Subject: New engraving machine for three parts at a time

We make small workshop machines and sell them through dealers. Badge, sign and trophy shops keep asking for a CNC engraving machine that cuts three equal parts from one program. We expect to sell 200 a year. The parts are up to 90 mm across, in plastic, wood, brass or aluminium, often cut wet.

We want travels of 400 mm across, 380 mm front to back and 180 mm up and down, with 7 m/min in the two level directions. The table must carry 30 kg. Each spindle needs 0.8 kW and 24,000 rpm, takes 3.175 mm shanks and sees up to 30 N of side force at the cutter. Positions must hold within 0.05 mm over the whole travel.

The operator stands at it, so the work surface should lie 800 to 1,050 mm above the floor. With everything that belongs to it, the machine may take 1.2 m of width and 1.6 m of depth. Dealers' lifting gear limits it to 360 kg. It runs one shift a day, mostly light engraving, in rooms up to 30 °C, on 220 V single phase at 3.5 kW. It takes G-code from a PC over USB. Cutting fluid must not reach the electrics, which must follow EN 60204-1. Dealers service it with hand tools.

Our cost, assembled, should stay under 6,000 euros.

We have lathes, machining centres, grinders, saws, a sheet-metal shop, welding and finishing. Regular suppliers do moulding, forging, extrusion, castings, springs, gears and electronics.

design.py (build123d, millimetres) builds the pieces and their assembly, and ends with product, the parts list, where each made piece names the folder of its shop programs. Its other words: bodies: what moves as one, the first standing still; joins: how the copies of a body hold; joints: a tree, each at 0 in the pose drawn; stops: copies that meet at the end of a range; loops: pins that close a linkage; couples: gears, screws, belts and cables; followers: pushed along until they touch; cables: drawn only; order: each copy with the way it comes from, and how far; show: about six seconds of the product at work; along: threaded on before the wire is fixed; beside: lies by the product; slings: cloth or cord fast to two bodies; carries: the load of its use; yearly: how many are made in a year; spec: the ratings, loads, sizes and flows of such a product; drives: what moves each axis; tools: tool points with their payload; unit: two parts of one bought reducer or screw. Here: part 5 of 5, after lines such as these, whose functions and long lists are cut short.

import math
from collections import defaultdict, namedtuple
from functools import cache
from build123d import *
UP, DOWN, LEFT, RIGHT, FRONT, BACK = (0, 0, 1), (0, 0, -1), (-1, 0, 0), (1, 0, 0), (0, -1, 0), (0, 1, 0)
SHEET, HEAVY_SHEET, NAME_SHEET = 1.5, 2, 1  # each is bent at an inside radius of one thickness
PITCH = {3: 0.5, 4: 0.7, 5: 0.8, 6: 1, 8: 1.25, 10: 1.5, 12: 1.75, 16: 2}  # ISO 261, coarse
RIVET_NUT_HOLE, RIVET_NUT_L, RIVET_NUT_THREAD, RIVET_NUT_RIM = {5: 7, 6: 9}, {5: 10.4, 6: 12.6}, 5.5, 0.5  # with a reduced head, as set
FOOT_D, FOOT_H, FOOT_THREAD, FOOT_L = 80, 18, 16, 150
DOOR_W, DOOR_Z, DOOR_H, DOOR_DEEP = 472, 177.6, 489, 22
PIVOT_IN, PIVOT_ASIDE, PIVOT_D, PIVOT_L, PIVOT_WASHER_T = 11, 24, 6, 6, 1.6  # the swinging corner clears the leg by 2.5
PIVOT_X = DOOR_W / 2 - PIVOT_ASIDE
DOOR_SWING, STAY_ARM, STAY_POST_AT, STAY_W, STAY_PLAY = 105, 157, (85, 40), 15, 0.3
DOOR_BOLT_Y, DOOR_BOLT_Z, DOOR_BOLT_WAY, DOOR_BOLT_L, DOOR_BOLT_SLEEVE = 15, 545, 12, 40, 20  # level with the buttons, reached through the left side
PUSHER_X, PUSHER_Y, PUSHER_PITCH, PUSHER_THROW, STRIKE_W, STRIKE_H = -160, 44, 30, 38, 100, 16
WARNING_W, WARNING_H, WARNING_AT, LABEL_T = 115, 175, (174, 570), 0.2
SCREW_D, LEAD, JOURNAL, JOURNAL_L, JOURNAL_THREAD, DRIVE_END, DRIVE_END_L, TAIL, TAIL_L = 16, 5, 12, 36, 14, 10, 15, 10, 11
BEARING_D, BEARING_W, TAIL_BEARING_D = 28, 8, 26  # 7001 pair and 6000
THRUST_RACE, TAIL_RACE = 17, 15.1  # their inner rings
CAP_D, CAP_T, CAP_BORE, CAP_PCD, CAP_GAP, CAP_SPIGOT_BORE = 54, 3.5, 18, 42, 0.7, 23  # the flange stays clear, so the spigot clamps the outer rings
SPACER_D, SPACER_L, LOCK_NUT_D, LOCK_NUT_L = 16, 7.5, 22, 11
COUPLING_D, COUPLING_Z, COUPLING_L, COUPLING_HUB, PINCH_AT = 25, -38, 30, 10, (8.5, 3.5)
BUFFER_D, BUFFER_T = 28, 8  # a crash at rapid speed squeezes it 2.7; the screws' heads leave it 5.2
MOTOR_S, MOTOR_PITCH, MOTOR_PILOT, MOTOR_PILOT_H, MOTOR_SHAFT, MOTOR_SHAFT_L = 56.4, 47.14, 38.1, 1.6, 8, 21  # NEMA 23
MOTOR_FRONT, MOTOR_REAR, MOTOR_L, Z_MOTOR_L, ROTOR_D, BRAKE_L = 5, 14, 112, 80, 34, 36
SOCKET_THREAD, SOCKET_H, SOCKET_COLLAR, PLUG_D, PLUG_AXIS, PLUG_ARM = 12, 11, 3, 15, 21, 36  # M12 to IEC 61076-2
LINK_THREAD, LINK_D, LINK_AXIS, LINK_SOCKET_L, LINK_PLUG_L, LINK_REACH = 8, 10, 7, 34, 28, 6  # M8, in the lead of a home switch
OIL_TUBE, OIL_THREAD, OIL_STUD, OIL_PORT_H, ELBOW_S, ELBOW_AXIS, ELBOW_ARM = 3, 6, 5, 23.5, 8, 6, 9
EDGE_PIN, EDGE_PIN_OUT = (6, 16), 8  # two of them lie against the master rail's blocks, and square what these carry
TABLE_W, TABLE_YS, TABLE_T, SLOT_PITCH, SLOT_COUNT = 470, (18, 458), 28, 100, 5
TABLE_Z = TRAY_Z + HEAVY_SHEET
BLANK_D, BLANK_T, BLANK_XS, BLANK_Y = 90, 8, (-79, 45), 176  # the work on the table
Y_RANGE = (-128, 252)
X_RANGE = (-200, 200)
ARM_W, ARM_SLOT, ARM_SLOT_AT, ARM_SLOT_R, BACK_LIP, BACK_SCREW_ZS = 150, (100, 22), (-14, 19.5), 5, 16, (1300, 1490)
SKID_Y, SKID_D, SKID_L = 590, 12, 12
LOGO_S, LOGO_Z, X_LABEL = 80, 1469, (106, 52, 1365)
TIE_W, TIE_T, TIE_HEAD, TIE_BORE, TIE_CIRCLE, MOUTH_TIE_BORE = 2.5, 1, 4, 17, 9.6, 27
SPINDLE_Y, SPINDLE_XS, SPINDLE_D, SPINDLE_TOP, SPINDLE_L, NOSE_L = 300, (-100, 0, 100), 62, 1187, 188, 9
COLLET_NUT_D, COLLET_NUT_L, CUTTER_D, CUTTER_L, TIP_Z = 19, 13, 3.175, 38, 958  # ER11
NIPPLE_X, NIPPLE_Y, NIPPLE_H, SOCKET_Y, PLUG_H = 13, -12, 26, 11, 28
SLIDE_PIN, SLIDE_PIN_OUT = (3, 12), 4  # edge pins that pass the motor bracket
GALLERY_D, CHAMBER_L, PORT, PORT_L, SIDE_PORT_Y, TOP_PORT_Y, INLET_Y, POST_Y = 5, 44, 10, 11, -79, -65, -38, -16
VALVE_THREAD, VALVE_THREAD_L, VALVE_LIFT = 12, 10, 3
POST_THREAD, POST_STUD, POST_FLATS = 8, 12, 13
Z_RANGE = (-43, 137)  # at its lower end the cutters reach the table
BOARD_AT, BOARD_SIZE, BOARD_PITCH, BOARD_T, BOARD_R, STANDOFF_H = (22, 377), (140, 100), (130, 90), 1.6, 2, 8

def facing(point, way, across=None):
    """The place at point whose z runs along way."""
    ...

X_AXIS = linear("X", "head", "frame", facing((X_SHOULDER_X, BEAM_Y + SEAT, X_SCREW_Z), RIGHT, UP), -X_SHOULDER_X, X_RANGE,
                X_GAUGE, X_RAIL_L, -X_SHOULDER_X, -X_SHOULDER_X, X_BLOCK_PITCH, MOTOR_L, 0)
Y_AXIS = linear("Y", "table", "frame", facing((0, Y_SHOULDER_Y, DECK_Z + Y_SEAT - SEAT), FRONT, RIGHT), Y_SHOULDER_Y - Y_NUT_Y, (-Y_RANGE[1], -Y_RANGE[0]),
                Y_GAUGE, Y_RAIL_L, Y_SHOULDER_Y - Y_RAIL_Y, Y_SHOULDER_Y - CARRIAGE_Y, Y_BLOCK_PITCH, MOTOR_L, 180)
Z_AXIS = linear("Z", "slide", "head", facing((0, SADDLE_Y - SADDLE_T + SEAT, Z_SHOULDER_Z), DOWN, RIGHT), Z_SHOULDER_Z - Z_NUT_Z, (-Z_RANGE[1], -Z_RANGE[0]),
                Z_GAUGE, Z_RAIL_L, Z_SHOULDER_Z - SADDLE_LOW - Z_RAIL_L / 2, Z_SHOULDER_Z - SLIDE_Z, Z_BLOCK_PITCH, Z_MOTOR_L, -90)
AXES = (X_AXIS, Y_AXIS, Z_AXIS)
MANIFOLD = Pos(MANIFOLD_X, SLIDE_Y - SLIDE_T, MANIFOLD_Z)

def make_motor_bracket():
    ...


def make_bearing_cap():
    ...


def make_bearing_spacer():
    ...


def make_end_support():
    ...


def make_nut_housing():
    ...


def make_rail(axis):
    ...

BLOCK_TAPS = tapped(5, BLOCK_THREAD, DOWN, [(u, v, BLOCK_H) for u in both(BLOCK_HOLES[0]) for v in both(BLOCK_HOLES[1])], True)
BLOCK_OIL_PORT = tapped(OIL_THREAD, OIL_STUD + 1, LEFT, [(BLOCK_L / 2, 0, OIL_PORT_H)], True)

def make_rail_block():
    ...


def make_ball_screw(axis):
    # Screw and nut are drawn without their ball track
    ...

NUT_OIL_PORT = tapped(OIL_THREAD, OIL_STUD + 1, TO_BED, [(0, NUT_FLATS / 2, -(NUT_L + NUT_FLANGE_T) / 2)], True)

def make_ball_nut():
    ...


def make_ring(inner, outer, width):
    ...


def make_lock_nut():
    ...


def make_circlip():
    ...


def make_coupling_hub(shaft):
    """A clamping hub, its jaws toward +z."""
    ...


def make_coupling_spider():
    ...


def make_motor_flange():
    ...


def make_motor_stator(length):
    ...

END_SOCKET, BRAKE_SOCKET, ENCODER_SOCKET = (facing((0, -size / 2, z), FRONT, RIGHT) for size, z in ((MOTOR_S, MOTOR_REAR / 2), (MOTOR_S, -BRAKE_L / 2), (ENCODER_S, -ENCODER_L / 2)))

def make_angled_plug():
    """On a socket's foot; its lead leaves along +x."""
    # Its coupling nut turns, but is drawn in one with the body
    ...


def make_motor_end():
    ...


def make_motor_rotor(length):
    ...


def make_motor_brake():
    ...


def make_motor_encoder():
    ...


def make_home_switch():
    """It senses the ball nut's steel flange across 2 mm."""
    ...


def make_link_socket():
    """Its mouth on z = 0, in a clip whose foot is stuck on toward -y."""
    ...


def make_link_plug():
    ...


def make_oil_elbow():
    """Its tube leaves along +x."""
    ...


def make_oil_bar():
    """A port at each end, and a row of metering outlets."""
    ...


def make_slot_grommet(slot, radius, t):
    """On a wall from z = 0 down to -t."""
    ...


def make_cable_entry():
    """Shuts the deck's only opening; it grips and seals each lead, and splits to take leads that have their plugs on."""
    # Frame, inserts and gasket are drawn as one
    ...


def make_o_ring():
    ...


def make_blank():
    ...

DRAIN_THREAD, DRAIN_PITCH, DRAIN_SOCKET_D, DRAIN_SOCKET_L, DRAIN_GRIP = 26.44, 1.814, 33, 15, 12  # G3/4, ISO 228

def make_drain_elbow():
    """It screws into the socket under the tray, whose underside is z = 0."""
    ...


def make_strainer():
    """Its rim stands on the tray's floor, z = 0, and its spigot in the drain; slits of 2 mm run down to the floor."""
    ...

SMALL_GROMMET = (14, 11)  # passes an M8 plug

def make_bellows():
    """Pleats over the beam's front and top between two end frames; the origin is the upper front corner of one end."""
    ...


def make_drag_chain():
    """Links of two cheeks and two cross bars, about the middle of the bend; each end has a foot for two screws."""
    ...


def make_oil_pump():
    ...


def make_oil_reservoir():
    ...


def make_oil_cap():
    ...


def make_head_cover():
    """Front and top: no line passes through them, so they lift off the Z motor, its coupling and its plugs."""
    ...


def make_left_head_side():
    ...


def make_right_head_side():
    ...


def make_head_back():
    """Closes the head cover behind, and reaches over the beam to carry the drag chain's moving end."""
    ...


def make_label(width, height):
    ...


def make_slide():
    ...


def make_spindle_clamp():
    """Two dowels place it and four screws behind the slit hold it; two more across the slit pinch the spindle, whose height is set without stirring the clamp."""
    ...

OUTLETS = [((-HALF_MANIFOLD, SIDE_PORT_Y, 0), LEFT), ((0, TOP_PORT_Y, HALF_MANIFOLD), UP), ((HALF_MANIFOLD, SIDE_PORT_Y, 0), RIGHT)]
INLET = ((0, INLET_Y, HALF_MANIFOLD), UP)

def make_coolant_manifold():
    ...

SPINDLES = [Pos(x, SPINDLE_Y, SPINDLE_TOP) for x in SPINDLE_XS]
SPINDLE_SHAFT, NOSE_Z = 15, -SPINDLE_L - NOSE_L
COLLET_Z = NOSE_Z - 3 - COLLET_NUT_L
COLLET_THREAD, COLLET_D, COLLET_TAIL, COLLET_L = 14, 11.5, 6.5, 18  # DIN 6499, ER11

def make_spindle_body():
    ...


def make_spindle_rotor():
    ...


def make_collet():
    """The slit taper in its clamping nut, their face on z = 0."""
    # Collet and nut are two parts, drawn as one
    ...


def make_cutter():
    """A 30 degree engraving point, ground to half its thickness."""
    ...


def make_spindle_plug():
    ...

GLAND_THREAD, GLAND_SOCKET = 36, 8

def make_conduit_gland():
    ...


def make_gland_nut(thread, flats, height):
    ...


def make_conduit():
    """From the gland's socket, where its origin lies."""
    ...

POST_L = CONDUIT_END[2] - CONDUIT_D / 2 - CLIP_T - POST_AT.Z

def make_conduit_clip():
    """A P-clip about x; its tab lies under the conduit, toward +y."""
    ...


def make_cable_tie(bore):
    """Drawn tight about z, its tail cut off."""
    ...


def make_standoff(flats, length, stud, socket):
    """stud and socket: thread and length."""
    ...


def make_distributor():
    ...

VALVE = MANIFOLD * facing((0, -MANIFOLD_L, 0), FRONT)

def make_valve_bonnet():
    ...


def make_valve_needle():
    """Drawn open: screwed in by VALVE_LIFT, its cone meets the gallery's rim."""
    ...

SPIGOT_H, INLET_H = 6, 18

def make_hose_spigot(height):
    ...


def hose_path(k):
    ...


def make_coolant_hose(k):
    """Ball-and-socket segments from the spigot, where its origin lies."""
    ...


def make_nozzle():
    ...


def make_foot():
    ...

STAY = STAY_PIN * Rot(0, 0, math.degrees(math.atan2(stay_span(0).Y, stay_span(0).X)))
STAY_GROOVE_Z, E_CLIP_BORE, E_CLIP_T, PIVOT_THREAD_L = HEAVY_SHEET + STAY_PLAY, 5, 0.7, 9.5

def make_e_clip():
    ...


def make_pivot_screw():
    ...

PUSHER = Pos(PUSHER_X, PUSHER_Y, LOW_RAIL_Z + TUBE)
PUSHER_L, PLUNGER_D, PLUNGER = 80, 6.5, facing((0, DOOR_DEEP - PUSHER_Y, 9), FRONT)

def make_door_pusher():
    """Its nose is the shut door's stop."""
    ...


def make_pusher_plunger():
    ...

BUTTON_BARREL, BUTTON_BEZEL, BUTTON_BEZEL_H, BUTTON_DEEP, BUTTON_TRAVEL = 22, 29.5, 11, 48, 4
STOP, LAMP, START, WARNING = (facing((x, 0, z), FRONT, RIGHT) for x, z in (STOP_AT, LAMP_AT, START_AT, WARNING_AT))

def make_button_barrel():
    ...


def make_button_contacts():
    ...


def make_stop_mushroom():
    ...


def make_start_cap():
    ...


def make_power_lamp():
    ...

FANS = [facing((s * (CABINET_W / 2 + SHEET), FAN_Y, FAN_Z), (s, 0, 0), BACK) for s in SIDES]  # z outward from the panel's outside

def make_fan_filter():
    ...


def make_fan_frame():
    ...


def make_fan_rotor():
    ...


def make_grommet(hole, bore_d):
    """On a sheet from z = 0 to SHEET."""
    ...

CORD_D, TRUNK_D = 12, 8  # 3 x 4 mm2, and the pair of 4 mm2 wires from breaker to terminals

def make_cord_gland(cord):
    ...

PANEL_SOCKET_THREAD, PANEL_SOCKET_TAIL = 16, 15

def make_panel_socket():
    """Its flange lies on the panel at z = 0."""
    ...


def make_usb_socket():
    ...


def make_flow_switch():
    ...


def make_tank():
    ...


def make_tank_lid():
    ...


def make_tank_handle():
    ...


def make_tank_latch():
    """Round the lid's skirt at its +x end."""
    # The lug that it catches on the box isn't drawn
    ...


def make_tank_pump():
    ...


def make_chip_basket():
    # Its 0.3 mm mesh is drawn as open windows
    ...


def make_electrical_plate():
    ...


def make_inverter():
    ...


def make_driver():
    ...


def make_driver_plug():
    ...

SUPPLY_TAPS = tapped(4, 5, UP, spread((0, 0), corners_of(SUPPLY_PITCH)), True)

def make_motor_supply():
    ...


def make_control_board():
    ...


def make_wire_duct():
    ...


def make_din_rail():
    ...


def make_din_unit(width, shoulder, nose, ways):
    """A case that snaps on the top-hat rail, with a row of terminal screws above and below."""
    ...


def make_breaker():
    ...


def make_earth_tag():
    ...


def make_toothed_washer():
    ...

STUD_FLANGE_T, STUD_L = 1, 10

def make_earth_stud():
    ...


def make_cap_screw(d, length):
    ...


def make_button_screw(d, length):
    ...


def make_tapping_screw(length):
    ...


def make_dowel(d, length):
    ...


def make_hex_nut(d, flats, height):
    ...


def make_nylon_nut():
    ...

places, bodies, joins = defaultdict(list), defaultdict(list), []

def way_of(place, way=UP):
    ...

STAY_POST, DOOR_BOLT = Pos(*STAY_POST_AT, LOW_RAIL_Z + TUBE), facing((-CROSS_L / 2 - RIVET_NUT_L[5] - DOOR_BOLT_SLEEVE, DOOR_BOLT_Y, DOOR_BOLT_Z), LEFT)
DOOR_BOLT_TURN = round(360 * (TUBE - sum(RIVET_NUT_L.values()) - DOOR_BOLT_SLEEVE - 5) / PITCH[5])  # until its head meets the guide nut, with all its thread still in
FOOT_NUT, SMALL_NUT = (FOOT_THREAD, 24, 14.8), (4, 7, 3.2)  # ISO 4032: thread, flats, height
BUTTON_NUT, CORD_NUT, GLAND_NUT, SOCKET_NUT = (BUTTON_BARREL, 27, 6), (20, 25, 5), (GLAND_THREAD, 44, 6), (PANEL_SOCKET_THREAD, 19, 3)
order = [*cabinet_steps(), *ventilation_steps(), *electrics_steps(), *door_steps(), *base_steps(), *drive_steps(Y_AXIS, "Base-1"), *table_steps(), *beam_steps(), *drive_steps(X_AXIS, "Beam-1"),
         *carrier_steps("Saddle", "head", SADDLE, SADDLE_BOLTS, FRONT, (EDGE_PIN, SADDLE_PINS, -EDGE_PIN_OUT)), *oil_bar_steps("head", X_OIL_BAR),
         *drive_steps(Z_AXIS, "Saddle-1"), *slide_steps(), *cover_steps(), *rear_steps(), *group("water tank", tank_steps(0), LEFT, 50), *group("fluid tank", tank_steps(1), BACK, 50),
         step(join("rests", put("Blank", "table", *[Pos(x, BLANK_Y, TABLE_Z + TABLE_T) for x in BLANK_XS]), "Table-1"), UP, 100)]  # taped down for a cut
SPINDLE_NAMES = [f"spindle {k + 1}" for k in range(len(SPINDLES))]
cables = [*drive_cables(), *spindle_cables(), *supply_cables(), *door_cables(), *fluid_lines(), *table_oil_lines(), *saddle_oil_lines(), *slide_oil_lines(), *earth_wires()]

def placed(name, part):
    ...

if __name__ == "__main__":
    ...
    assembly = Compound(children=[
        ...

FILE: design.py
        *placed("Head cover", make_head_cover()),  # Head cover
        *placed("Left head side", make_left_head_side()),  # Left head side
        *placed("Right head side", make_right_head_side()),  # Right head side
        *placed("Head back", make_head_back()),  # Head back
        *placed("Slide", make_slide()),  # Slide
        *placed("Spindle clamp", make_spindle_clamp()),  # Spindle clamp
        *placed("Coolant manifold", make_coolant_manifold()),  # Coolant manifold
        *placed("Motor bracket", make_motor_bracket()),  # Motor bracket
        *placed("Bearing cap", make_bearing_cap()),  # Bearing cap
        *placed("Bearing spacer", make_bearing_spacer()),  # Bearing spacer
        *placed("End support", make_end_support()),  # End support
        *placed("Nut housing", make_nut_housing()),  # Nut housing
        *placed("Electrical plate", make_electrical_plate()),  # Electrical plate
        *placed("Control board", make_control_board()),  # Control board
        *placed("Rail block", make_rail_block()),  # Rail block
        *placed("Ball nut", make_ball_nut()),  # Ball nut
        *placed("Lock nut", make_lock_nut()),  # Lock nut
        *placed("Circlip", make_circlip()),  # Circlip
        *placed("Coupling spider", make_coupling_spider()),  # Coupling spider
        *placed("Home switch", make_home_switch()),  # Home switch
        *placed("Link socket", make_link_socket()),  # Link socket
        *placed("Link plug", make_link_plug()),  # Link plug
        *placed("Motor plug", make_angled_plug()),  # Motor plug
        *placed("Signal plug", make_angled_plug()),  # Signal plug
        *placed("Panel socket", make_panel_socket()),  # Panel socket
        *placed("Panel socket nut", make_gland_nut(*SOCKET_NUT)),  # Panel socket nut
        *placed("Oil elbow", make_oil_elbow()),  # Oil elbow
        *placed("Oil bar", make_oil_bar()),  # Oil bar
        *placed("Spindle body", make_spindle_body()),  # Spindle body
        *placed("Spindle rotor", make_spindle_rotor()),  # Spindle rotor
        *placed("Collet", make_collet()),  # Collet
        *placed("Cutter", make_cutter()),  # Cutter
        *placed("Spindle plug", make_spindle_plug()),  # Spindle plug
        *placed("Valve bonnet", make_valve_bonnet()),  # Valve bonnet
        *placed("Valve needle", make_valve_needle()),  # Valve needle
        *placed("Nozzle", make_nozzle()),  # Nozzle
        *placed("Oil pump", make_oil_pump()),  # Oil pump
        *placed("Oil reservoir", make_oil_reservoir()),  # Oil reservoir
        *placed("Oil cap", make_oil_cap()),  # Oil cap

        *placed("Bellows", make_bellows()),  # Bellows
        *placed("Drag chain", make_drag_chain()),  # Drag chain
        *placed("Conduit", make_conduit()),  # Conduit
        *placed("Conduit gland", make_conduit_gland()),  # Conduit gland
        *placed("Conduit clip", make_conduit_clip()),  # Conduit clip
        *placed("Cable tie", make_cable_tie(TIE_BORE)),  # Cable tie
        *placed("Mouth tie", make_cable_tie(MOUTH_TIE_BORE)),  # Mouth tie
        *placed("Drain elbow", make_drain_elbow()),  # Drain elbow
        *placed("Drain socket", make_ring(DRAIN_THREAD, DRAIN_SOCKET_D, DRAIN_SOCKET_L)),  # Drain socket
        *placed("Strainer", make_strainer()),  # Strainer
        *placed("Chip basket", make_chip_basket()),  # Chip basket
        *placed("Foot", make_foot()),  # Foot
        *placed("Door pusher", make_door_pusher()),  # Door pusher
        *placed("Pusher plunger", make_pusher_plunger()),  # Pusher plunger
        *placed("Earth stud", make_earth_stud()),  # Earth stud
        *placed("Earth tag", make_earth_tag()),  # Earth tag
        *placed("Stop mushroom", make_stop_mushroom()),  # Stop mushroom
        *placed("Start cap", make_start_cap()),  # Start cap
        *placed("Power lamp", make_power_lamp()),  # Power lamp
        *placed("Fan frame", make_fan_frame()),  # Fan frame
        *placed("Fan rotor", make_fan_rotor()),  # Fan rotor
        *placed("Fan filter", make_fan_filter()),  # Fan filter
        *placed("USB socket", make_usb_socket()),  # USB socket
        *placed("Flow switch", make_flow_switch()),  # Flow switch
        *placed("Tank", make_tank()),  # Tank
        *placed("Tank lid", make_tank_lid()),  # Tank lid
        *placed("Tank handle", make_tank_handle()),  # Tank handle
        *placed("Tank latch", make_tank_latch()),  # Tank latch
        *placed("Blank", make_blank()),  # Blank
        *placed("Toothed washer", make_toothed_washer()),  # Toothed washer
        *placed("Inverter", make_inverter()),  # Inverter
        *placed("Driver", make_driver()),  # Driver
        *placed("Driver plug", make_driver_plug()),  # Driver plug
        *placed("Motor supply", make_motor_supply()),  # Motor supply
        *placed("Breaker", make_breaker()),  # Breaker
        *placed("DIN rail", make_din_rail()),  # DIN rail
        *placed("Wire duct", make_wire_duct()),  # Wire duct
        *placed("X rail", make_rail(X_AXIS)),  # X rail
        *placed("X ball screw", make_ball_screw(X_AXIS)),  # X ball screw
        *placed("Y rail", make_rail(Y_AXIS)),  # Y rail
        *placed("Y ball screw", make_ball_screw(Y_AXIS)),  # Y ball screw
        *placed("Z rail", make_rail(Z_AXIS)),  # Z rail
        *placed("Z ball screw", make_ball_screw(Z_AXIS)),  # Z ball screw
        *placed("X Y motor flange", make_motor_flange()),  # X Y motor flange
        *placed("X Y motor stator", make_motor_stator(MOTOR_L)),  # X Y motor stator
        *placed("X Y motor end", make_motor_end()),  # X Y motor end
        *placed("X Y motor rotor", make_motor_rotor(MOTOR_L)),  # X Y motor rotor
        *placed("X Y motor encoder", make_motor_encoder()),  # X Y motor encoder
        *placed("Z motor flange", make_motor_flange()),  # Z motor flange
        *placed("Z motor stator", make_motor_stator(Z_MOTOR_L)),  # Z motor stator
        *placed("Z motor end", make_motor_end()),  # Z motor end
        *placed("Z motor rotor", make_motor_rotor(Z_MOTOR_L)),  # Z motor rotor
        *placed("Z motor encoder", make_motor_encoder()),  # Z motor encoder
        *placed("Cable entry", make_cable_entry()),  # Cable entry
        *placed("Arm grommet", make_slot_grommet(ARM_SLOT, ARM_SLOT_R, HEAVY_SHEET)),  # Arm grommet
        *placed("Pivot screw, thread lock", make_pivot_screw()),  # Pivot screw, thread lock
        *placed("Cord gland", make_cord_gland(CORD_D)),  # Cord gland
        *placed("E-clip", make_e_clip()),  # E-clip
        *placed("O-ring", make_o_ring()),  # O-ring
        *placed("Nylon nut M4", make_nylon_nut()),  # Nylon nut M4
        *placed("Tapping screw 2.9x6.5", make_tapping_screw(6.5)),  # Tapping screw 2.9x6.5
        *placed("Tapping screw 2.9x9.5", make_tapping_screw(9.5)),  # Tapping screw 2.9x9.5
        *placed("Z motor brake", make_motor_brake()),  # Z motor brake
        *placed("Thrust bearing outer", make_ring(THRUST_RACE + 0.2, BEARING_D, BEARING_W)),  # Thrust bearing outer
        *placed("Thrust bearing inner", make_ring(JOURNAL, THRUST_RACE, BEARING_W)),  # Thrust bearing inner
        *placed("Tail bearing outer", make_ring(TAIL_RACE + 0.2, TAIL_BEARING_D, BEARING_W)),  # Tail bearing outer
        *placed("Tail bearing inner", make_ring(TAIL, TAIL_RACE, BEARING_W)),  # Tail bearing inner
        *placed("Screw hub", make_coupling_hub(DRIVE_END)),  # Screw hub
        *placed("Motor hub", make_coupling_hub(MOTOR_SHAFT)),  # Motor hub
        *placed("Buffer", make_ring(CAP_BORE, BUFFER_D, BUFFER_T)),  # Buffer
        *placed("Hose spigot", make_hose_spigot(SPIGOT_H)),  # Hose spigot
        *placed("Inlet fitting", make_hose_spigot(INLET_H)),  # Inlet fitting
        *placed("Coolant hose 1", make_coolant_hose(0)),  # Coolant hose 1
        *placed("Coolant hose 2", make_coolant_hose(1)),  # Coolant hose 2
        *placed("Coolant hose 3", make_coolant_hose(2)),  # Coolant hose 3
        *placed("Oil distributor", make_distributor()),  # Oil distributor
        *placed("Conduit gland nut", make_gland_nut(*GLAND_NUT)),  # Conduit gland nut
        *placed("Conduit post", make_standoff(POST_FLATS, POST_L, (POST_THREAD, POST_STUD), (5, 12))),  # Conduit post
        *placed("Lead grommet", make_grommet(*SMALL_GROMMET)),  # Lead grommet
        *placed("Warning label", make_label(WARNING_W, WARNING_H)),  # Warning label
        *placed("Axis label", make_label(*X_LABEL[:2])),  # Axis label
        *placed("Stop barrel", make_button_barrel()),  # Stop barrel
        *placed("Start barrel", make_button_barrel()),  # Start barrel
        *placed("Stop contacts", make_button_contacts()),  # Stop contacts
        *placed("Start contacts", make_button_contacts()),  # Start contacts
        *placed("Button nut", make_gland_nut(*BUTTON_NUT)),  # Button nut
        *placed("Cord gland nut", make_gland_nut(*CORD_NUT)),  # Cord gland nut
        *placed("USB socket nut", make_gland_nut(*BUTTON_NUT)),  # USB socket nut
        *placed("Pump", make_tank_pump()),  # Pump
        *placed("Mains filter", make_din_unit(60, 62, 66, 3)),  # Mains filter
        *placed("Contactor", make_din_unit(45, 66, 90, 4)),  # Contactor
        *placed("Terminals", make_din_unit(62, 62, 63, 10)),  # Terminals
        *placed("Control supply", make_din_unit(70, 62, 70, 6)),  # Control supply
        *placed("Board standoff", make_standoff(5.5, STANDOFF_H, (3, 5), (3, STANDOFF_H - 2))),  # Board standoff
        *placed("Foot nut", make_hex_nut(*FOOT_NUT)),  # Foot nut
        *placed("Nut M4", make_hex_nut(*SMALL_NUT)),  # Nut M4
        *placed("Pivot washer", make_ring(6.4, 12, PIVOT_WASHER_T)),  # Pivot washer
        *placed("Screw M3x10", make_cap_screw(3, 10)),  # Screw M3x10
        *placed("Screw M4x16", make_cap_screw(4, 16)),  # Screw M4x16
        *placed("Screw M4x20", make_cap_screw(4, 20)),  # Screw M4x20
        *placed("Screw M4x35", make_cap_screw(4, 35)),  # Screw M4x35
        *placed("Screw M5x12, thread lock", make_cap_screw(5, 12)),  # Screw M5x12, thread lock
        *placed("Screw M5x16, thread lock", make_cap_screw(5, 16)),  # Screw M5x16, thread lock
        *placed("Screw M5x20", make_cap_screw(5, 20)),  # Screw M5x20
        *placed("Screw M5x40", make_cap_screw(5, 40)),  # Screw M5x40
        *placed("Screw M5x60", make_cap_screw(5, 60)),  # Screw M5x60
        *placed("Screw M6x20", make_cap_screw(6, 20)),  # Screw M6x20
        *placed("Screw M6x30", make_cap_screw(6, 30)),  # Screw M6x30
        *placed("Screw M6x40", make_cap_screw(6, 40)),  # Screw M6x40
        *placed("Screw M8x35", make_cap_screw(8, 35)),  # Screw M8x35
        *placed("Screw M10x30", make_cap_screw(10, 30)),  # Screw M10x30
        *placed("Screw M12x100", make_cap_screw(12, 100)),  # Screw M12x100
        *placed("Button screw M3x6, thread lock", make_button_screw(3, 6)),  # Button screw M3x6, thread lock
        *placed("Button screw M3x12, thread lock", make_button_screw(3, 12)),  # Button screw M3x12, thread lock
        *placed("Button screw M4x6, thread lock", make_button_screw(4, 6)),  # Button screw M4x6, thread lock
        *placed("Button screw M4x8", make_button_screw(4, 8)),  # Button screw M4x8
        *placed("Button screw M4x8, thread lock", make_button_screw(4, 8)),  # Button screw M4x8, thread lock
        *placed("Button screw M4x10", make_button_screw(4, 10)),  # Button screw M4x10
        *placed("Button screw M4x10, thread lock", make_button_screw(4, 10)),  # Button screw M4x10, thread lock
        *placed("Button screw M4x16", make_button_screw(4, 16)),  # Button screw M4x16
        *placed("Button screw M4x20", make_button_screw(4, 20)),  # Button screw M4x20
        *placed("Button screw M5x12, thread lock", make_button_screw(5, 12)),  # Button screw M5x12, thread lock
        *placed("Button screw M5x16, thread lock", make_button_screw(5, 16)),  # Button screw M5x16, thread lock
        *placed("Button screw M5x20", make_button_screw(5, 20)),  # Button screw M5x20
        *placed("Dowel 3x12", make_dowel(*SLIDE_PIN)),  # Dowel 3x12
        *placed("Dowel 6x16", make_dowel(*EDGE_PIN)),  # Dowel 6x16
        *placed("Dowel 6x24", make_dowel(6, 24)),  # Dowel 6x24
        *placed("Dowel 8x24", make_dowel(8, 24)),  # Dowel 8x24
    ])

# ================================================================ product
WHITE, GREY, DARK, BLACK_PLASTIC, ORANGE = "#dfe0dc paint", "#6f7170 paint", "#2a2e33 paint", "black plastic", "#ee7a22 plastic"
TUBE_STEEL, SHEET_STEEL, ALUMINIUM = "mild steel S235", "steel DC01", "aluminium 6061-T6"


def made(name, material, finish):
    return {name: {"folder": name.lower().replace(" ", "_"), "material": material, "finish": finish}}


def unit(name, bought, material, finish, grams=None, **more):
    return {name: {"bought": bought, "material": material, "finish": finish, **({"grams": grams} if grams else {}), **more}}


def thread(male, d, pitch, z0, z1, x=0, y=0):
    return {"male": male, "d": d, "pitch": pitch, "from": [x, y, z0], "to": [x, y, z1]}


def threads(*sets):
    return [{"male": False, "d": h.d, "pitch": PITCH[h.d], "from": list(p), "to": list(Vector(p) + Vector(h.way) * h.depth)} for h in sets for p in h.points]


def socket_thread(place):
    return {"male": True, "d": SOCKET_THREAD, "pitch": 1, **{end: list((place * Pos(0, 0, z)).position) for end, z in (("from", SOCKET_COLLAR), ("to", SOCKET_H))}}


def ring_nut(name, bought, material, finish, size, pitch):
    return unit(name, bought, material, finish, threads=[thread(False, size[0], pitch, 0, size[2])])


def motor_pieces(size, bought, stator_g, rotor_g):
    return {**unit(f"{size} motor flange", bought, "die-cast aluminium", "aluminium", 45), **unit(f"{size} motor stator", bought, "laminated steel", "black paint", stator_g),
            **unit(f"{size} motor end", bought, "die-cast aluminium", "aluminium", 70, threads=[socket_thread(END_SOCKET)]), **unit(f"{size} motor rotor", bought, "steel", "ground steel", rotor_g),
            **unit(f"{size} motor encoder", bought, "ABS", BLACK_PLASTIC, 60, threads=[socket_thread(ENCODER_SOCKET)])}


RAILS, BALL_SCREW = "profile rail and carriages 20, standard, cut to length, 17.8 kN", "ball screw and preloaded nut 16 x 5, class C5, cut to length, 13.5 kN"
XY_MOTOR, Z_MOTOR = "closed-loop NEMA 23 stepper motor 3 N m 4.2 A with encoder, M12 sockets", "closed-loop NEMA 23 stepper motor 2.2 N m 4.2 A with encoder and 24 V power-off brake 1 N m, M12 sockets"
THRUST, COUPLING = "angular contact ball bearing 7001, sealed, 12 x 28 x 8, matched back to back with light preload", "clamping jaw coupling 25 x 30, bores 8 and 10"
SPINDLE, HOSE = "water-cooled spindle motor 220 V 0.8 kW 24000 rpm, ER11", "segmented coolant hose with spigot and nozzle"
DRIVER, FAN, OIL_PUMP, NEEDLE_VALVE = "closed-loop stepper driver 48 V 5 A with alarm contact", "axial fan 120 x 120 x 25 with finger guard, 24 V 4 W, 135 m3/h", "hand oil pump 180 ml, two outlets", "needle valve cartridge M12"
LID, DOOR_PUSHER = "lid of storage box 14 l, with handle and latches", f"sprung door pusher without a latch, {PUSHER_THROW} mm throw, 10 N"
STOP_BUTTON, START_BUTTON = "latching emergency stop switch, low 40 mm mushroom, two NC contacts", "push button 22 mm, flush, green, 1 NO"
STANDARDS = {"Screw M": "ISO4762", "Button screw M": "ISO7380", "Tapping screw": "TAPPING", "Dowel": "ISO2338", "Nut M": "ISO4032", "Nylon nut M": "ISO10511"}

# The oil pump's plunger, the breaker's handle and the tanks' handles and latches move, but are drawn fixed
pieces = {}
for entry in [
    *[made(name, TUBE_STEEL, WHITE) for name in ("Leg", "Lock leg", "Foot plate", "Top plate", "Low cross rail", "Top cross rail", "Low side rail", "Top side rail")],
    *[made(name, SHEET_STEEL, WHITE) for name in ("Floor panel", "Side panel", "Rear panel", "Apron", "Door", "Y cover", "Tray", "Guard", "End plate", "Motor end plate",
                                                  "Y cover end", "Head cover", "Left head side", "Right head side", "Head back", "Chain trough")],
    made("Electrical plate", TUBE_STEEL, "zinc steel"), made("Door stay", SHEET_STEEL, "zinc steel"), made("Control board", "FR4", "green"),
    made("Maker plate", "aluminium 5052-H32", "#1b2a78 paint"), made("Logo plate", "aluminium 5052-H32", "#c4cbd2 paint"),
    made("Base", "cast iron", DARK), made("Beam", "aluminium A356", "aluminium"), made("Table", "aluminium A356", "#55564f anodised aluminium"),
    *[made(name, ALUMINIUM, "aluminium") for name in ("Carriage", "Saddle", "Slide", "Motor bracket", "End support", "Nut housing", "Coolant manifold")],
    made("Spindle clamp", ALUMINIUM, GREY), made("Bearing cap", "steel C45", "blackened steel"), made("Bearing spacer", "steel C45", "blackened steel"),
    *[unit(f"{axis.name} rail", RAILS, "bearing steel", "ground steel", round(2.21 * axis.rail_l)) for axis in AXES],
    unit("Rail block", RAILS, "bearing steel", "ground steel", 300, threads=threads(BLOCK_TAPS, BLOCK_OIL_PORT)),
    *[unit(f"{axis.name} ball screw", BALL_SCREW, "bearing steel", "bright steel", threads=[thread(True, JOURNAL, 1, -JOURNAL_L, JOURNAL_THREAD - JOURNAL_L)]) for axis in AXES],
    unit("Ball nut", BALL_SCREW, "bearing steel", "grey steel", 220, threads=threads(NUT_OIL_PORT)),
    unit("Thrust bearing outer", THRUST, "bearing steel", "ground steel", 14), unit("Thrust bearing inner", THRUST, "bearing steel", "ground steel", 7),
    {"Tail bearing outer": {"bought": "BEARING 6000"}, "Tail bearing inner": {"bought": "BEARING 6000"}},
    unit("Lock nut", "self-locking bearing nut M12 x 1", "steel", "blackened steel", threads=[thread(False, JOURNAL, 1, 0, LOCK_NUT_L)]),
    unit("Circlip", "external circlip DIN 471 10 x 1", "spring steel", "blackened steel", flexible=True),
    *[unit(name, COUPLING, "aluminium", "aluminium", threads=[{"male": False, "d": 3, "pitch": PITCH[3], "from": [PINCH_AT[0], -0.5, COUPLING_HUB / 2], "to": [PINCH_AT[0], -9, COUPLING_HUB / 2]}])
      for name in ("Screw hub", "Motor hub")],
    unit("Coupling spider", COUPLING, "polyurethane", "red plastic"),
    unit("Buffer", "buffer ring 28 x 18 x 8, 90 Shore A", "rubber NBR", "black rubber"), unit("Home switch", "flat inductive proximity sensor 20 x 8 x 32, 24 V, range 5 mm, with lead", "PBT", ORANGE, 15),
    unit("Link socket", "keyed M8 cable socket, 3 pins, in an adhesive clip", "nylon", BLACK_PLASTIC, threads=[thread(False, LINK_THREAD, 1, 0, -LINK_REACH)]),
    unit("Link plug", "keyed M8 cable plug, 3 pins", "nylon", BLACK_PLASTIC, threads=[thread(True, LINK_THREAD, 1, 0, 0.5 - LINK_REACH)]),
    *[unit(name, f"keyed angled M12 cable plug, {kind}", "nylon", BLACK_PLASTIC, threads=[thread(False, SOCKET_THREAD, 1, SOCKET_COLLAR + 1, SOCKET_H)])
      for name, kind in (("Motor plug", "T-coded, 4 pins, 63 V 12 A"), ("Signal plug", "A-coded, 8 pins, 30 V 2 A"))],
    unit("Panel socket", "keyed M12 panel socket, A-coded, 8 pins, 30 V 2 A", "brass", "nickel", 18, threads=[socket_thread(Location()), thread(True, PANEL_SOCKET_THREAD, 1.5, 0, -PANEL_SOCKET_TAIL)]),
    ring_nut("Panel socket nut", "panel nut M16 x 1.5", "brass", "nickel", SOCKET_NUT, 1.5),
    motor_pieces("X Y", XY_MOTOR, 1080, 420), motor_pieces("Z", Z_MOTOR, 720, 280), unit("Z motor brake", Z_MOTOR, "steel", "black paint", 400, threads=[socket_thread(BRAKE_SOCKET)]),
    unit("Spindle body", SPINDLE, "stainless steel 304", "polished stainless steel", 2250, threads=[thread(True, 16, 1, 3, 10, 0, SOCKET_Y)]),
    unit("Spindle rotor", SPINDLE, "steel", "bright steel", 550, threads=[thread(True, COLLET_THREAD, 0.75, NOSE_Z - 2, COLLET_Z + 4)]),
    unit("Collet", "ER11 collet clamp 3.175 with its nut", "spring steel", "bright steel", threads=[thread(False, COLLET_THREAD, 0.75, 3, COLLET_NUT_L)]),
    unit("Cutter", "HSS engraving cutter 3.175 x 38, 30 degrees", "steel", "grey steel"),
    unit("Spindle plug", "keyed four-pin circular plug GX16, pin 4 earth", "zinc", "chrome", 20, threads=[thread(False, 16, 1, 3, 10)]),
    unit("Valve bonnet", NEEDLE_VALVE, "brass", "brass", threads=[thread(True, VALVE_THREAD, PITCH[VALVE_THREAD], 0, -VALVE_THREAD_L)]), unit("Valve needle", NEEDLE_VALVE, "acetal", ORANGE),
    unit("Hose spigot", HOSE, "acetal", ORANGE, threads=[thread(True, PORT, PITCH[PORT], 0, 2.5 - PORT_L)]), unit("Nozzle", HOSE, "acetal", ORANGE),
    # The hoses keep any bend by the friction of their joints, and are set clear of the tray's front wall for a deep job; they are drawn rigid
    *[unit(f"Coolant hose {k + 1}", HOSE, "acetal", "#1a22a8 plastic") for k in range(len(OUTLETS))],
    unit("Inlet fitting", "push-in fitting M10 for 8 mm tube", "brass", "nickel", threads=[thread(True, PORT, PITCH[PORT], 0, 2.5 - PORT_L)]),
    unit("Oil distributor", "metering oil distributor, five ways", "brass", "brass", 210), unit("Oil bar", "flat metering oil distributor, five ways, a port and a plug for its ends", "brass", "brass", 170),
    unit("Oil elbow", "swivel oil elbow M6 for 3 mm tube", "brass", "nickel", threads=[thread(True, OIL_THREAD, PITCH[OIL_THREAD], 0, -OIL_STUD)]),
    unit("Oil pump", OIL_PUMP, "die-cast aluminium", "black paint", 260), unit("Oil reservoir", OIL_PUMP, "PC", "clear", 70), unit("Oil cap", OIL_PUMP, "PP", ORANGE),
    unit("Bellows", "pleated way bellows, 35 folds, with end frames", "coated fabric", "#0b0d0b fabric", 350),
    unit("Drag chain", "drag chain 25 x 80, R75", "nylon", BLACK_PLASTIC, 520, flexible=True),
    unit("Conduit", "corrugated conduit 34 x 29", "nylon", BLACK_PLASTIC, 70, flexible=True),
    unit("Conduit gland", "conduit gland M36 x 1.5", "nylon", BLACK_PLASTIC, threads=[thread(True, GLAND_THREAD, 1.5, 0, -10)]),
    ring_nut("Conduit gland nut", "gland nut M36 x 1.5", "nylon", BLACK_PLASTIC, GLAND_NUT, 1.5), unit("Conduit clip", "P-clip 34", "steel", "blackened steel"),
    *[unit(name, "cable tie 2.5 x 100", "nylon", "white plastic") for name in ("Cable tie", "Mouth tie")],
    unit("Conduit post", f"hexagon post 13 x {POST_L:g}, M8 male and M5 female, 8.8", "steel", "nickel",
         threads=[thread(True, POST_THREAD, PITCH[POST_THREAD], 0, -POST_STUD), thread(False, 5, PITCH[5], POST_L - 12, POST_L)]),
    unit("Skid", "nylon spacer 12 x 12, M4", "nylon", "white plastic", threads=[thread(False, 4, PITCH[4], 0, SKID_L)]),
    unit("Drain elbow", "hose elbow G3/4 for 19 mm hose", "brass", "nickel", threads=[thread(True, DRAIN_THREAD, DRAIN_PITCH, -DRAIN_SOCKET_L, DRAIN_GRIP - DRAIN_SOCKET_L)]),
    unit("Drain socket", "weld-on half socket G3/4", "steel", WHITE, threads=[thread(False, DRAIN_THREAD, DRAIN_PITCH, 0, DRAIN_SOCKET_L)]),
    unit("Strainer", "domed drain strainer 64, 2 mm slits", "stainless steel 304", "stainless steel"), unit("Chip basket", "mesh filter basket 100 x 175, 0.3 mm", "stainless steel 304", "stainless steel", 120),
    unit("Deck seal", "oil-proof polyurethane sealant, gunned", "rubber", "#2a2e33 plastic"),
    unit("Cable entry", "split cable entry plate IP65 with gasket and strain relief, 14 leads", "nylon", BLACK_PLASTIC),
    unit("Lead grommet", "grommet 14 x 11", "rubber NBR", "black rubber"), unit("Arm grommet", "oblong grommet 22 x 100", "rubber NBR", "black rubber"),
    unit("Warning label", "adhesive vinyl label 115 x 175", "PVC", "#d9ae14 plastic"), unit("Axis label", "adhesive vinyl label 106 x 52", "PVC", "#e6be14 plastic"),
    unit("Foot", "levelling foot M16, base 80, 800 kg", "steel", "nickel", threads=[thread(True, FOOT_THREAD, PITCH[FOOT_THREAD], FOOT_H + 8, FOOT_L)]),
    unit("Pivot screw, thread lock", "shoulder screw 6 x 6, M5", "steel", "blackened steel", threads=[thread(True, 5, PITCH[5], 0, -PIVOT_THREAD_L)]),
    *[unit(name, f"steel rivet nut M{d} with reduced head, as set in a 2.5 wall", "zinc steel", "zinc steel", grams, threads=[thread(False, d, PITCH[d], RIVET_NUT_THREAD - RIVET_NUT_L[d], -RIVET_NUT_L[d])])
      for name, d, grams in (("Rivet nut", 5, 1.64), ("Guide nut", 6, 3.3))],
    unit("Bolt sleeve", f"steel spacer 8 x 5.3 x {DOOR_BOLT_SLEEVE}", "steel", "zinc steel"),
    unit("Stay pin", "weld pin 6 x 4.5 with groove", "steel", "copper"),
    unit("Door pusher", DOOR_PUSHER, "nylon", "white plastic", 20), unit("Pusher plunger", DOOR_PUSHER, "acetal", "white plastic", 3),
    unit("Earth stud", "weld stud M4 x 10", "steel", "copper", threads=[thread(True, 4, PITCH[4], STUD_FLANGE_T, STUD_L)]),
    unit("Earth tag", "ring terminal M4, 2.5 mm2", "copper", "tin"), unit("Toothed washer", "toothed lock washer DIN 6797 A 4.3", "spring steel", "zinc steel"),
    unit("Stop barrel", STOP_BUTTON, "zinc", "chrome", 30, threads=[thread(True, BUTTON_BARREL, 1, 0, -14)]), unit("Stop mushroom", STOP_BUTTON, "PC", "#d8231c plastic"),
    unit("Stop contacts", STOP_BUTTON, "nylon", BLACK_PLASTIC, 30),
    unit("Start barrel", START_BUTTON, "zinc", "chrome", 30, threads=[thread(True, BUTTON_BARREL, 1, 0, -14)]), unit("Start cap", START_BUTTON, "PC", "#0c6a3c plastic"),
    unit("Start contacts", START_BUTTON, "nylon", BLACK_PLASTIC, 30),
    unit("Power lamp", "LED signal lamp 22 mm, green, 24 V 0.5 W", "PC", "#3d7d52 plastic", 20, threads=[thread(True, BUTTON_BARREL, 1, 0, -14)]),
    ring_nut("Button nut", "panel nut M22 x 1", "nylon", BLACK_PLASTIC, BUTTON_NUT, 1),
    unit("Fan frame", FAN, "PBT", BLACK_PLASTIC, 110), unit("Fan rotor", FAN, "PBT", BLACK_PLASTIC, 50), unit("Fan filter", "fan guard with filter mat 120", "ABS", BLACK_PLASTIC, 45),
    unit("Cord gland", f"cable gland M20 x 1.5 for a cord of {CORD_D}", "nylon", BLACK_PLASTIC, threads=[thread(True, 20, 1.5, 0, 9)]),
    ring_nut("Cord gland nut", "gland nut M20 x 1.5", "nylon", BLACK_PLASTIC, CORD_NUT, 1.5),
    unit("USB socket", "panel socket USB type B, 22 mm", "nylon", BLACK_PLASTIC, 18, threads=[thread(True, BUTTON_BARREL, 1, 0, 14)]),
    ring_nut("USB socket nut", "panel nut M22 x 1", "nylon", BLACK_PLASTIC, BUTTON_NUT, 1), unit("Flow switch", "water flow switch with 10k thermistor, closes at 0.8 l/min, 24 V", "PP", BLACK_PLASTIC, 45),
    unit("Tank", "storage box 14 l", "PP", "#9db4e6 plastic", 560), unit("Tank lid", LID, "PP", "#a9bde8 plastic", 210),
    unit("Tank handle", LID, "PP", "#2a34b4 plastic"), unit("Tank latch", LID, "PP", "#2a34b4 plastic"),
    unit("Blank", "acrylic disc 90 x 8", "acrylic", "#2f454c plastic", prop=True),
    unit("Pump", "brushless submersible pump 24 V 20 W, 5 m, with dry-run protection, in its strainer case", "ABS", BLACK_PLASTIC, 550),
    unit("Inverter", "frequency inverter 220 V 1.5 kW 7 A with heat sink and fan, RS-485", "ABS V0", "#34383c plastic", 1000), unit("Driver", DRIVER, "aluminium", "black paint", 280),
    unit("Driver plug", DRIVER, "nylon", "#2f9c4f plastic", 15),
    unit("Motor supply", "enclosed power supply 220 V to 48 V 12.5 A 600 W with fan", "aluminium", "aluminium", 950, threads=threads(SUPPLY_TAPS)),
    unit("Control supply", "DIN-rail power supply 220 V to 24 V 4 A 100 W", "PC V0", "#8d949a plastic", 270),
    unit("Breaker", "two-pole circuit breaker C25 with 30 mA residual-current trip", "PA6 V0", "white plastic", 220), unit("Mains filter", "DIN-rail mains filter 250 V 30 A", "steel", "zinc steel", 420),
    unit("Contactor", "three-pole contactor 25 A, 24 V coil with suppressor, holding contact", "PA6 V0", "#c9cbc6 plastic", 400), unit("Terminals", "terminal blocks 4 mm2 with earth bar", "PA6 V0", "#9a9d9c plastic", 140),
    unit("DIN rail", "top-hat rail EN 60715 35 x 7.5", "steel", "zinc steel"), unit("Wire duct", "slotted wire duct 50 x 80", "PVC", "#8b9094 plastic"),
    unit("Board standoff", "hexagon standoff M3 x 8, male and female", "brass", "brass", threads=[thread(True, 3, PITCH[3], 0, -5), thread(False, 3, PITCH[3], 2, STANDOFF_H)]),
    {name: {"bought": f"{standard} {name.split(',')[0].split()[-1]}"} for name in places for kind, standard in STANDARDS.items() if name.startswith(kind)},
    {"Foot nut": {"bought": "ISO4032 M16"}, "Pivot washer": {"bought": "ISO7089 M6"}, "E-clip": {"bought": "DIN6799 5"}, "O-ring": {"bought": "ORING 12x2"}},
]:
    pieces.update(entry)


def joint(name, kind, on, moves, place, **more):
    return {"name": name, "type": kind, "on": on, "moves": moves, "at": [round(v, 3) for v in place.position], "axis": way_of(place), **more}


def copy_on(body, name):
    return next(copy for copy in bodies[body] if copy.startswith(name))


TRAVELS = ((X_AXIS, RIGHT, X_RANGE), (Y_AXIS, BACK, Y_RANGE), (Z_AXIS, UP, Z_RANGE))
# The whole X stroke is free at any lift; the controller homes Z first and refuses a jog until then, to clear the work
CUT_X, CUT_Y, CUT_Z, CUT_HALF = 33, SPINDLE_Y - BLANK_Y, TABLE_Z + TABLE_T + BLANK_T - TIP_Z, 20
RAPID, Z_RAPID, SPINDLE_SPEED = 7000 / 60, 3000 / 60, 24000 * 6  # mm or degrees a second


def cutting(turns, seconds, **move):
    return {"move": {**move, **dict.fromkeys(SPINDLE_NAMES, 360 * turns)}, "seconds": seconds}


product = {
    "name": "Three-spindle CNC engraving machine",
    "yearly": 200,
    "pieces": pieces,
    "bodies": dict(bodies),
    "joins": joins,

    "joints": [
        *[joint(axis.name.lower(), "slide", axis.bed, axis.body, facing((axis.frame * Pos(0, 0, axis.nut)).position, way), range=list(travel))
          for axis, way, travel in TRAVELS],
        *[joint(f"{axis.name.lower()} screw", "hinge", axis.bed, f"{axis.name.lower()} screw", axis.frame) for axis in AXES],
        *[joint(name, "hinge", "slide", name, spindle) for name, spindle in zip(SPINDLE_NAMES, SPINDLES)],
        # The captive bolt keeps the mains behind a tool; with it backed out, the pusher sets the door ajar, far enough for fingers behind its edge
        joint("door bolt", "screw", "frame", "door bolt", DOOR_BOLT, pitch=PITCH[5], range=[0, DOOR_BOLT_TURN], holds_by=[f"Screw M5x{DOOR_BOLT_L}-1", "Rivet nut-1"]),
        joint("door", "hinge", "frame", "door", Pos(PIVOT_X, PIVOT_IN, DOOR_Z), range=[0, DOOR_SWING], after={"door bolt": DOOR_BOLT_TURN}, holds_by="hand"),
        joint("pusher", "slide", "frame", "pusher", PUSHER * PLUNGER, range=[0, PUSHER_THROW]),
        joint("stay", "hinge", "door", "stay", STAY),
        joint("stop button", "slide", "door", "stop button", STOP, range=[-BUTTON_TRAVEL, 0], holds_by=["Stop barrel-1", "Stop mushroom-1"]),
        joint("start button", "slide", "door", "start button", START, range=[-BUTTON_TRAVEL, 0], holds_by="hand"),
        joint("valve", "screw", "slide", "valve", VALVE, pitch=1, range=[-360 * VALVE_LIFT, 0], holds_by=["Valve bonnet-1", "Valve needle-1"]),
        joint("fan", "hinge", "frame", "fan", FANS[0]),
    ],
    "stops": [{"joint": "door", "at": 0, "between": ["Door-1", "Door pusher-1"]}, {"joint": "door", "at": DOOR_SWING, "between": ["Door stay-1", "Pivot screw, thread lock-1"]},
              {"joint": "door bolt", "at": DOOR_BOLT_TURN, "between": [f"Screw M5x{DOOR_BOLT_L}-1", "Guide nut-1"]}],
    "followers": [{"joint": "pusher", "between": ["Pusher plunger-1", "Door-1"], "toward": 1}],
    "loops": [{"between": ["stay", "frame"], "type": "slot", "at": [*STAY_POST_AT, STAY.position.Z], "axis": list(UP), "along": way_of(STAY, RIGHT)}],
    "couples": [{"follows": f"{axis.name.lower()} screw", "drive": axis.name.lower(), "ratio": -360 / LEAD * Vector(way).dot(Vector(way_of(axis.frame))), "unit": True,
                 "between": [f"{axis.name} ball screw-1", copy_on(axis.body, "Ball nut")]} for axis, way, _ in TRAVELS],
    # A third of the motor's holding torque and half of it at peak, through a 5 mm lead at 90 %; at full rapid speed X and Y keep about 800 N
    "drives": [{"joint": "x", "by": ["X Y motor stator-2", "X Y motor rotor-2"], "rated": 1100, "peak": 1700, "speed": RAPID},
               {"joint": "y", "by": ["X Y motor stator-1", "X Y motor rotor-1"], "rated": 1100, "peak": 1700, "speed": RAPID},
               {"joint": "z", "by": ["Z motor stator-1", "Z motor rotor-1"], "rated": 800, "peak": 1240, "speed": Z_RAPID, "brake": True},
               *[{"joint": name, "by": [f"Spindle body-{k + 1}", f"Spindle rotor-{k + 1}"], "rated": 0.32, "peak": 0.48, "speed": SPINDLE_SPEED} for k, name in enumerate(SPINDLE_NAMES)]],
    "tools": [*[{"on": f"Cutter-{k + 1}", "at": [x, SPINDLE_Y, TIP_Z], "payload_kg": 0.05} for k, x in enumerate(SPINDLE_XS)],
              {"on": "Table-1", "at": [0, sum(TABLE_YS) / 2, TABLE_Z + TABLE_T], "payload_kg": 30}],
    "carries": [{"on": ["Table-1"], "newtons": 300}],
    "slings": [["Bellows-1", "head", "frame"], ["Bellows-2", "head", "frame"], ["Drag chain-1", "head", "frame"], ["Conduit-1", "slide", "head"]],
    "beside": [copy for copy in bodies["frame"] if copy.startswith(("Tank", "Pump", "Chip basket"))],
    "cables": cables,
    "order": order,
    "show": [{"move": {"z": 120, "x": -160, "y": -120}, "seconds": 1.2}, cutting(2, 1, x=CUT_X - CUT_HALF, y=CUT_Y - CUT_HALF), cutting(4, 0.8, z=CUT_Z),
             cutting(5, 0.5, x=CUT_X + CUT_HALF), cutting(6, 0.5, y=CUT_Y + CUT_HALF), cutting(7, 0.5, x=CUT_X - CUT_HALF), cutting(8, 0.5, y=CUT_Y - CUT_HALF), cutting(9, 0.6, z=110),
             {"move": {"x": 160, "y": 230}, "seconds": 1.2}, {"move": {"x": 0, "y": 0, "z": 0}, "seconds": 1.2}],
    "spec": {
        "grams": 323000,
        "volts": 220, "watts": 3500,
        "mates": [["Motor bracket-1", "NEMA 23"], ["Foot plate-1", "M16"]],
        "loads": [{"on": "Cutter-2", "newtons": 30, "way": [1, 0, 0], "at": [0, SPINDLE_Y, TIP_Z + 8]}],  # the cutting force, taken where the point meets the shank
        "flows": [{"of": "water", "bar": 0.5, "in": list((MANIFOLD * Pos(INLET[0])).position), "out": list(hose_path(1) @ 1), "open": {"valve": 0}, "shut": {"valve": -360 * VALVE_LIFT}, "bore": 2}],
    },
}
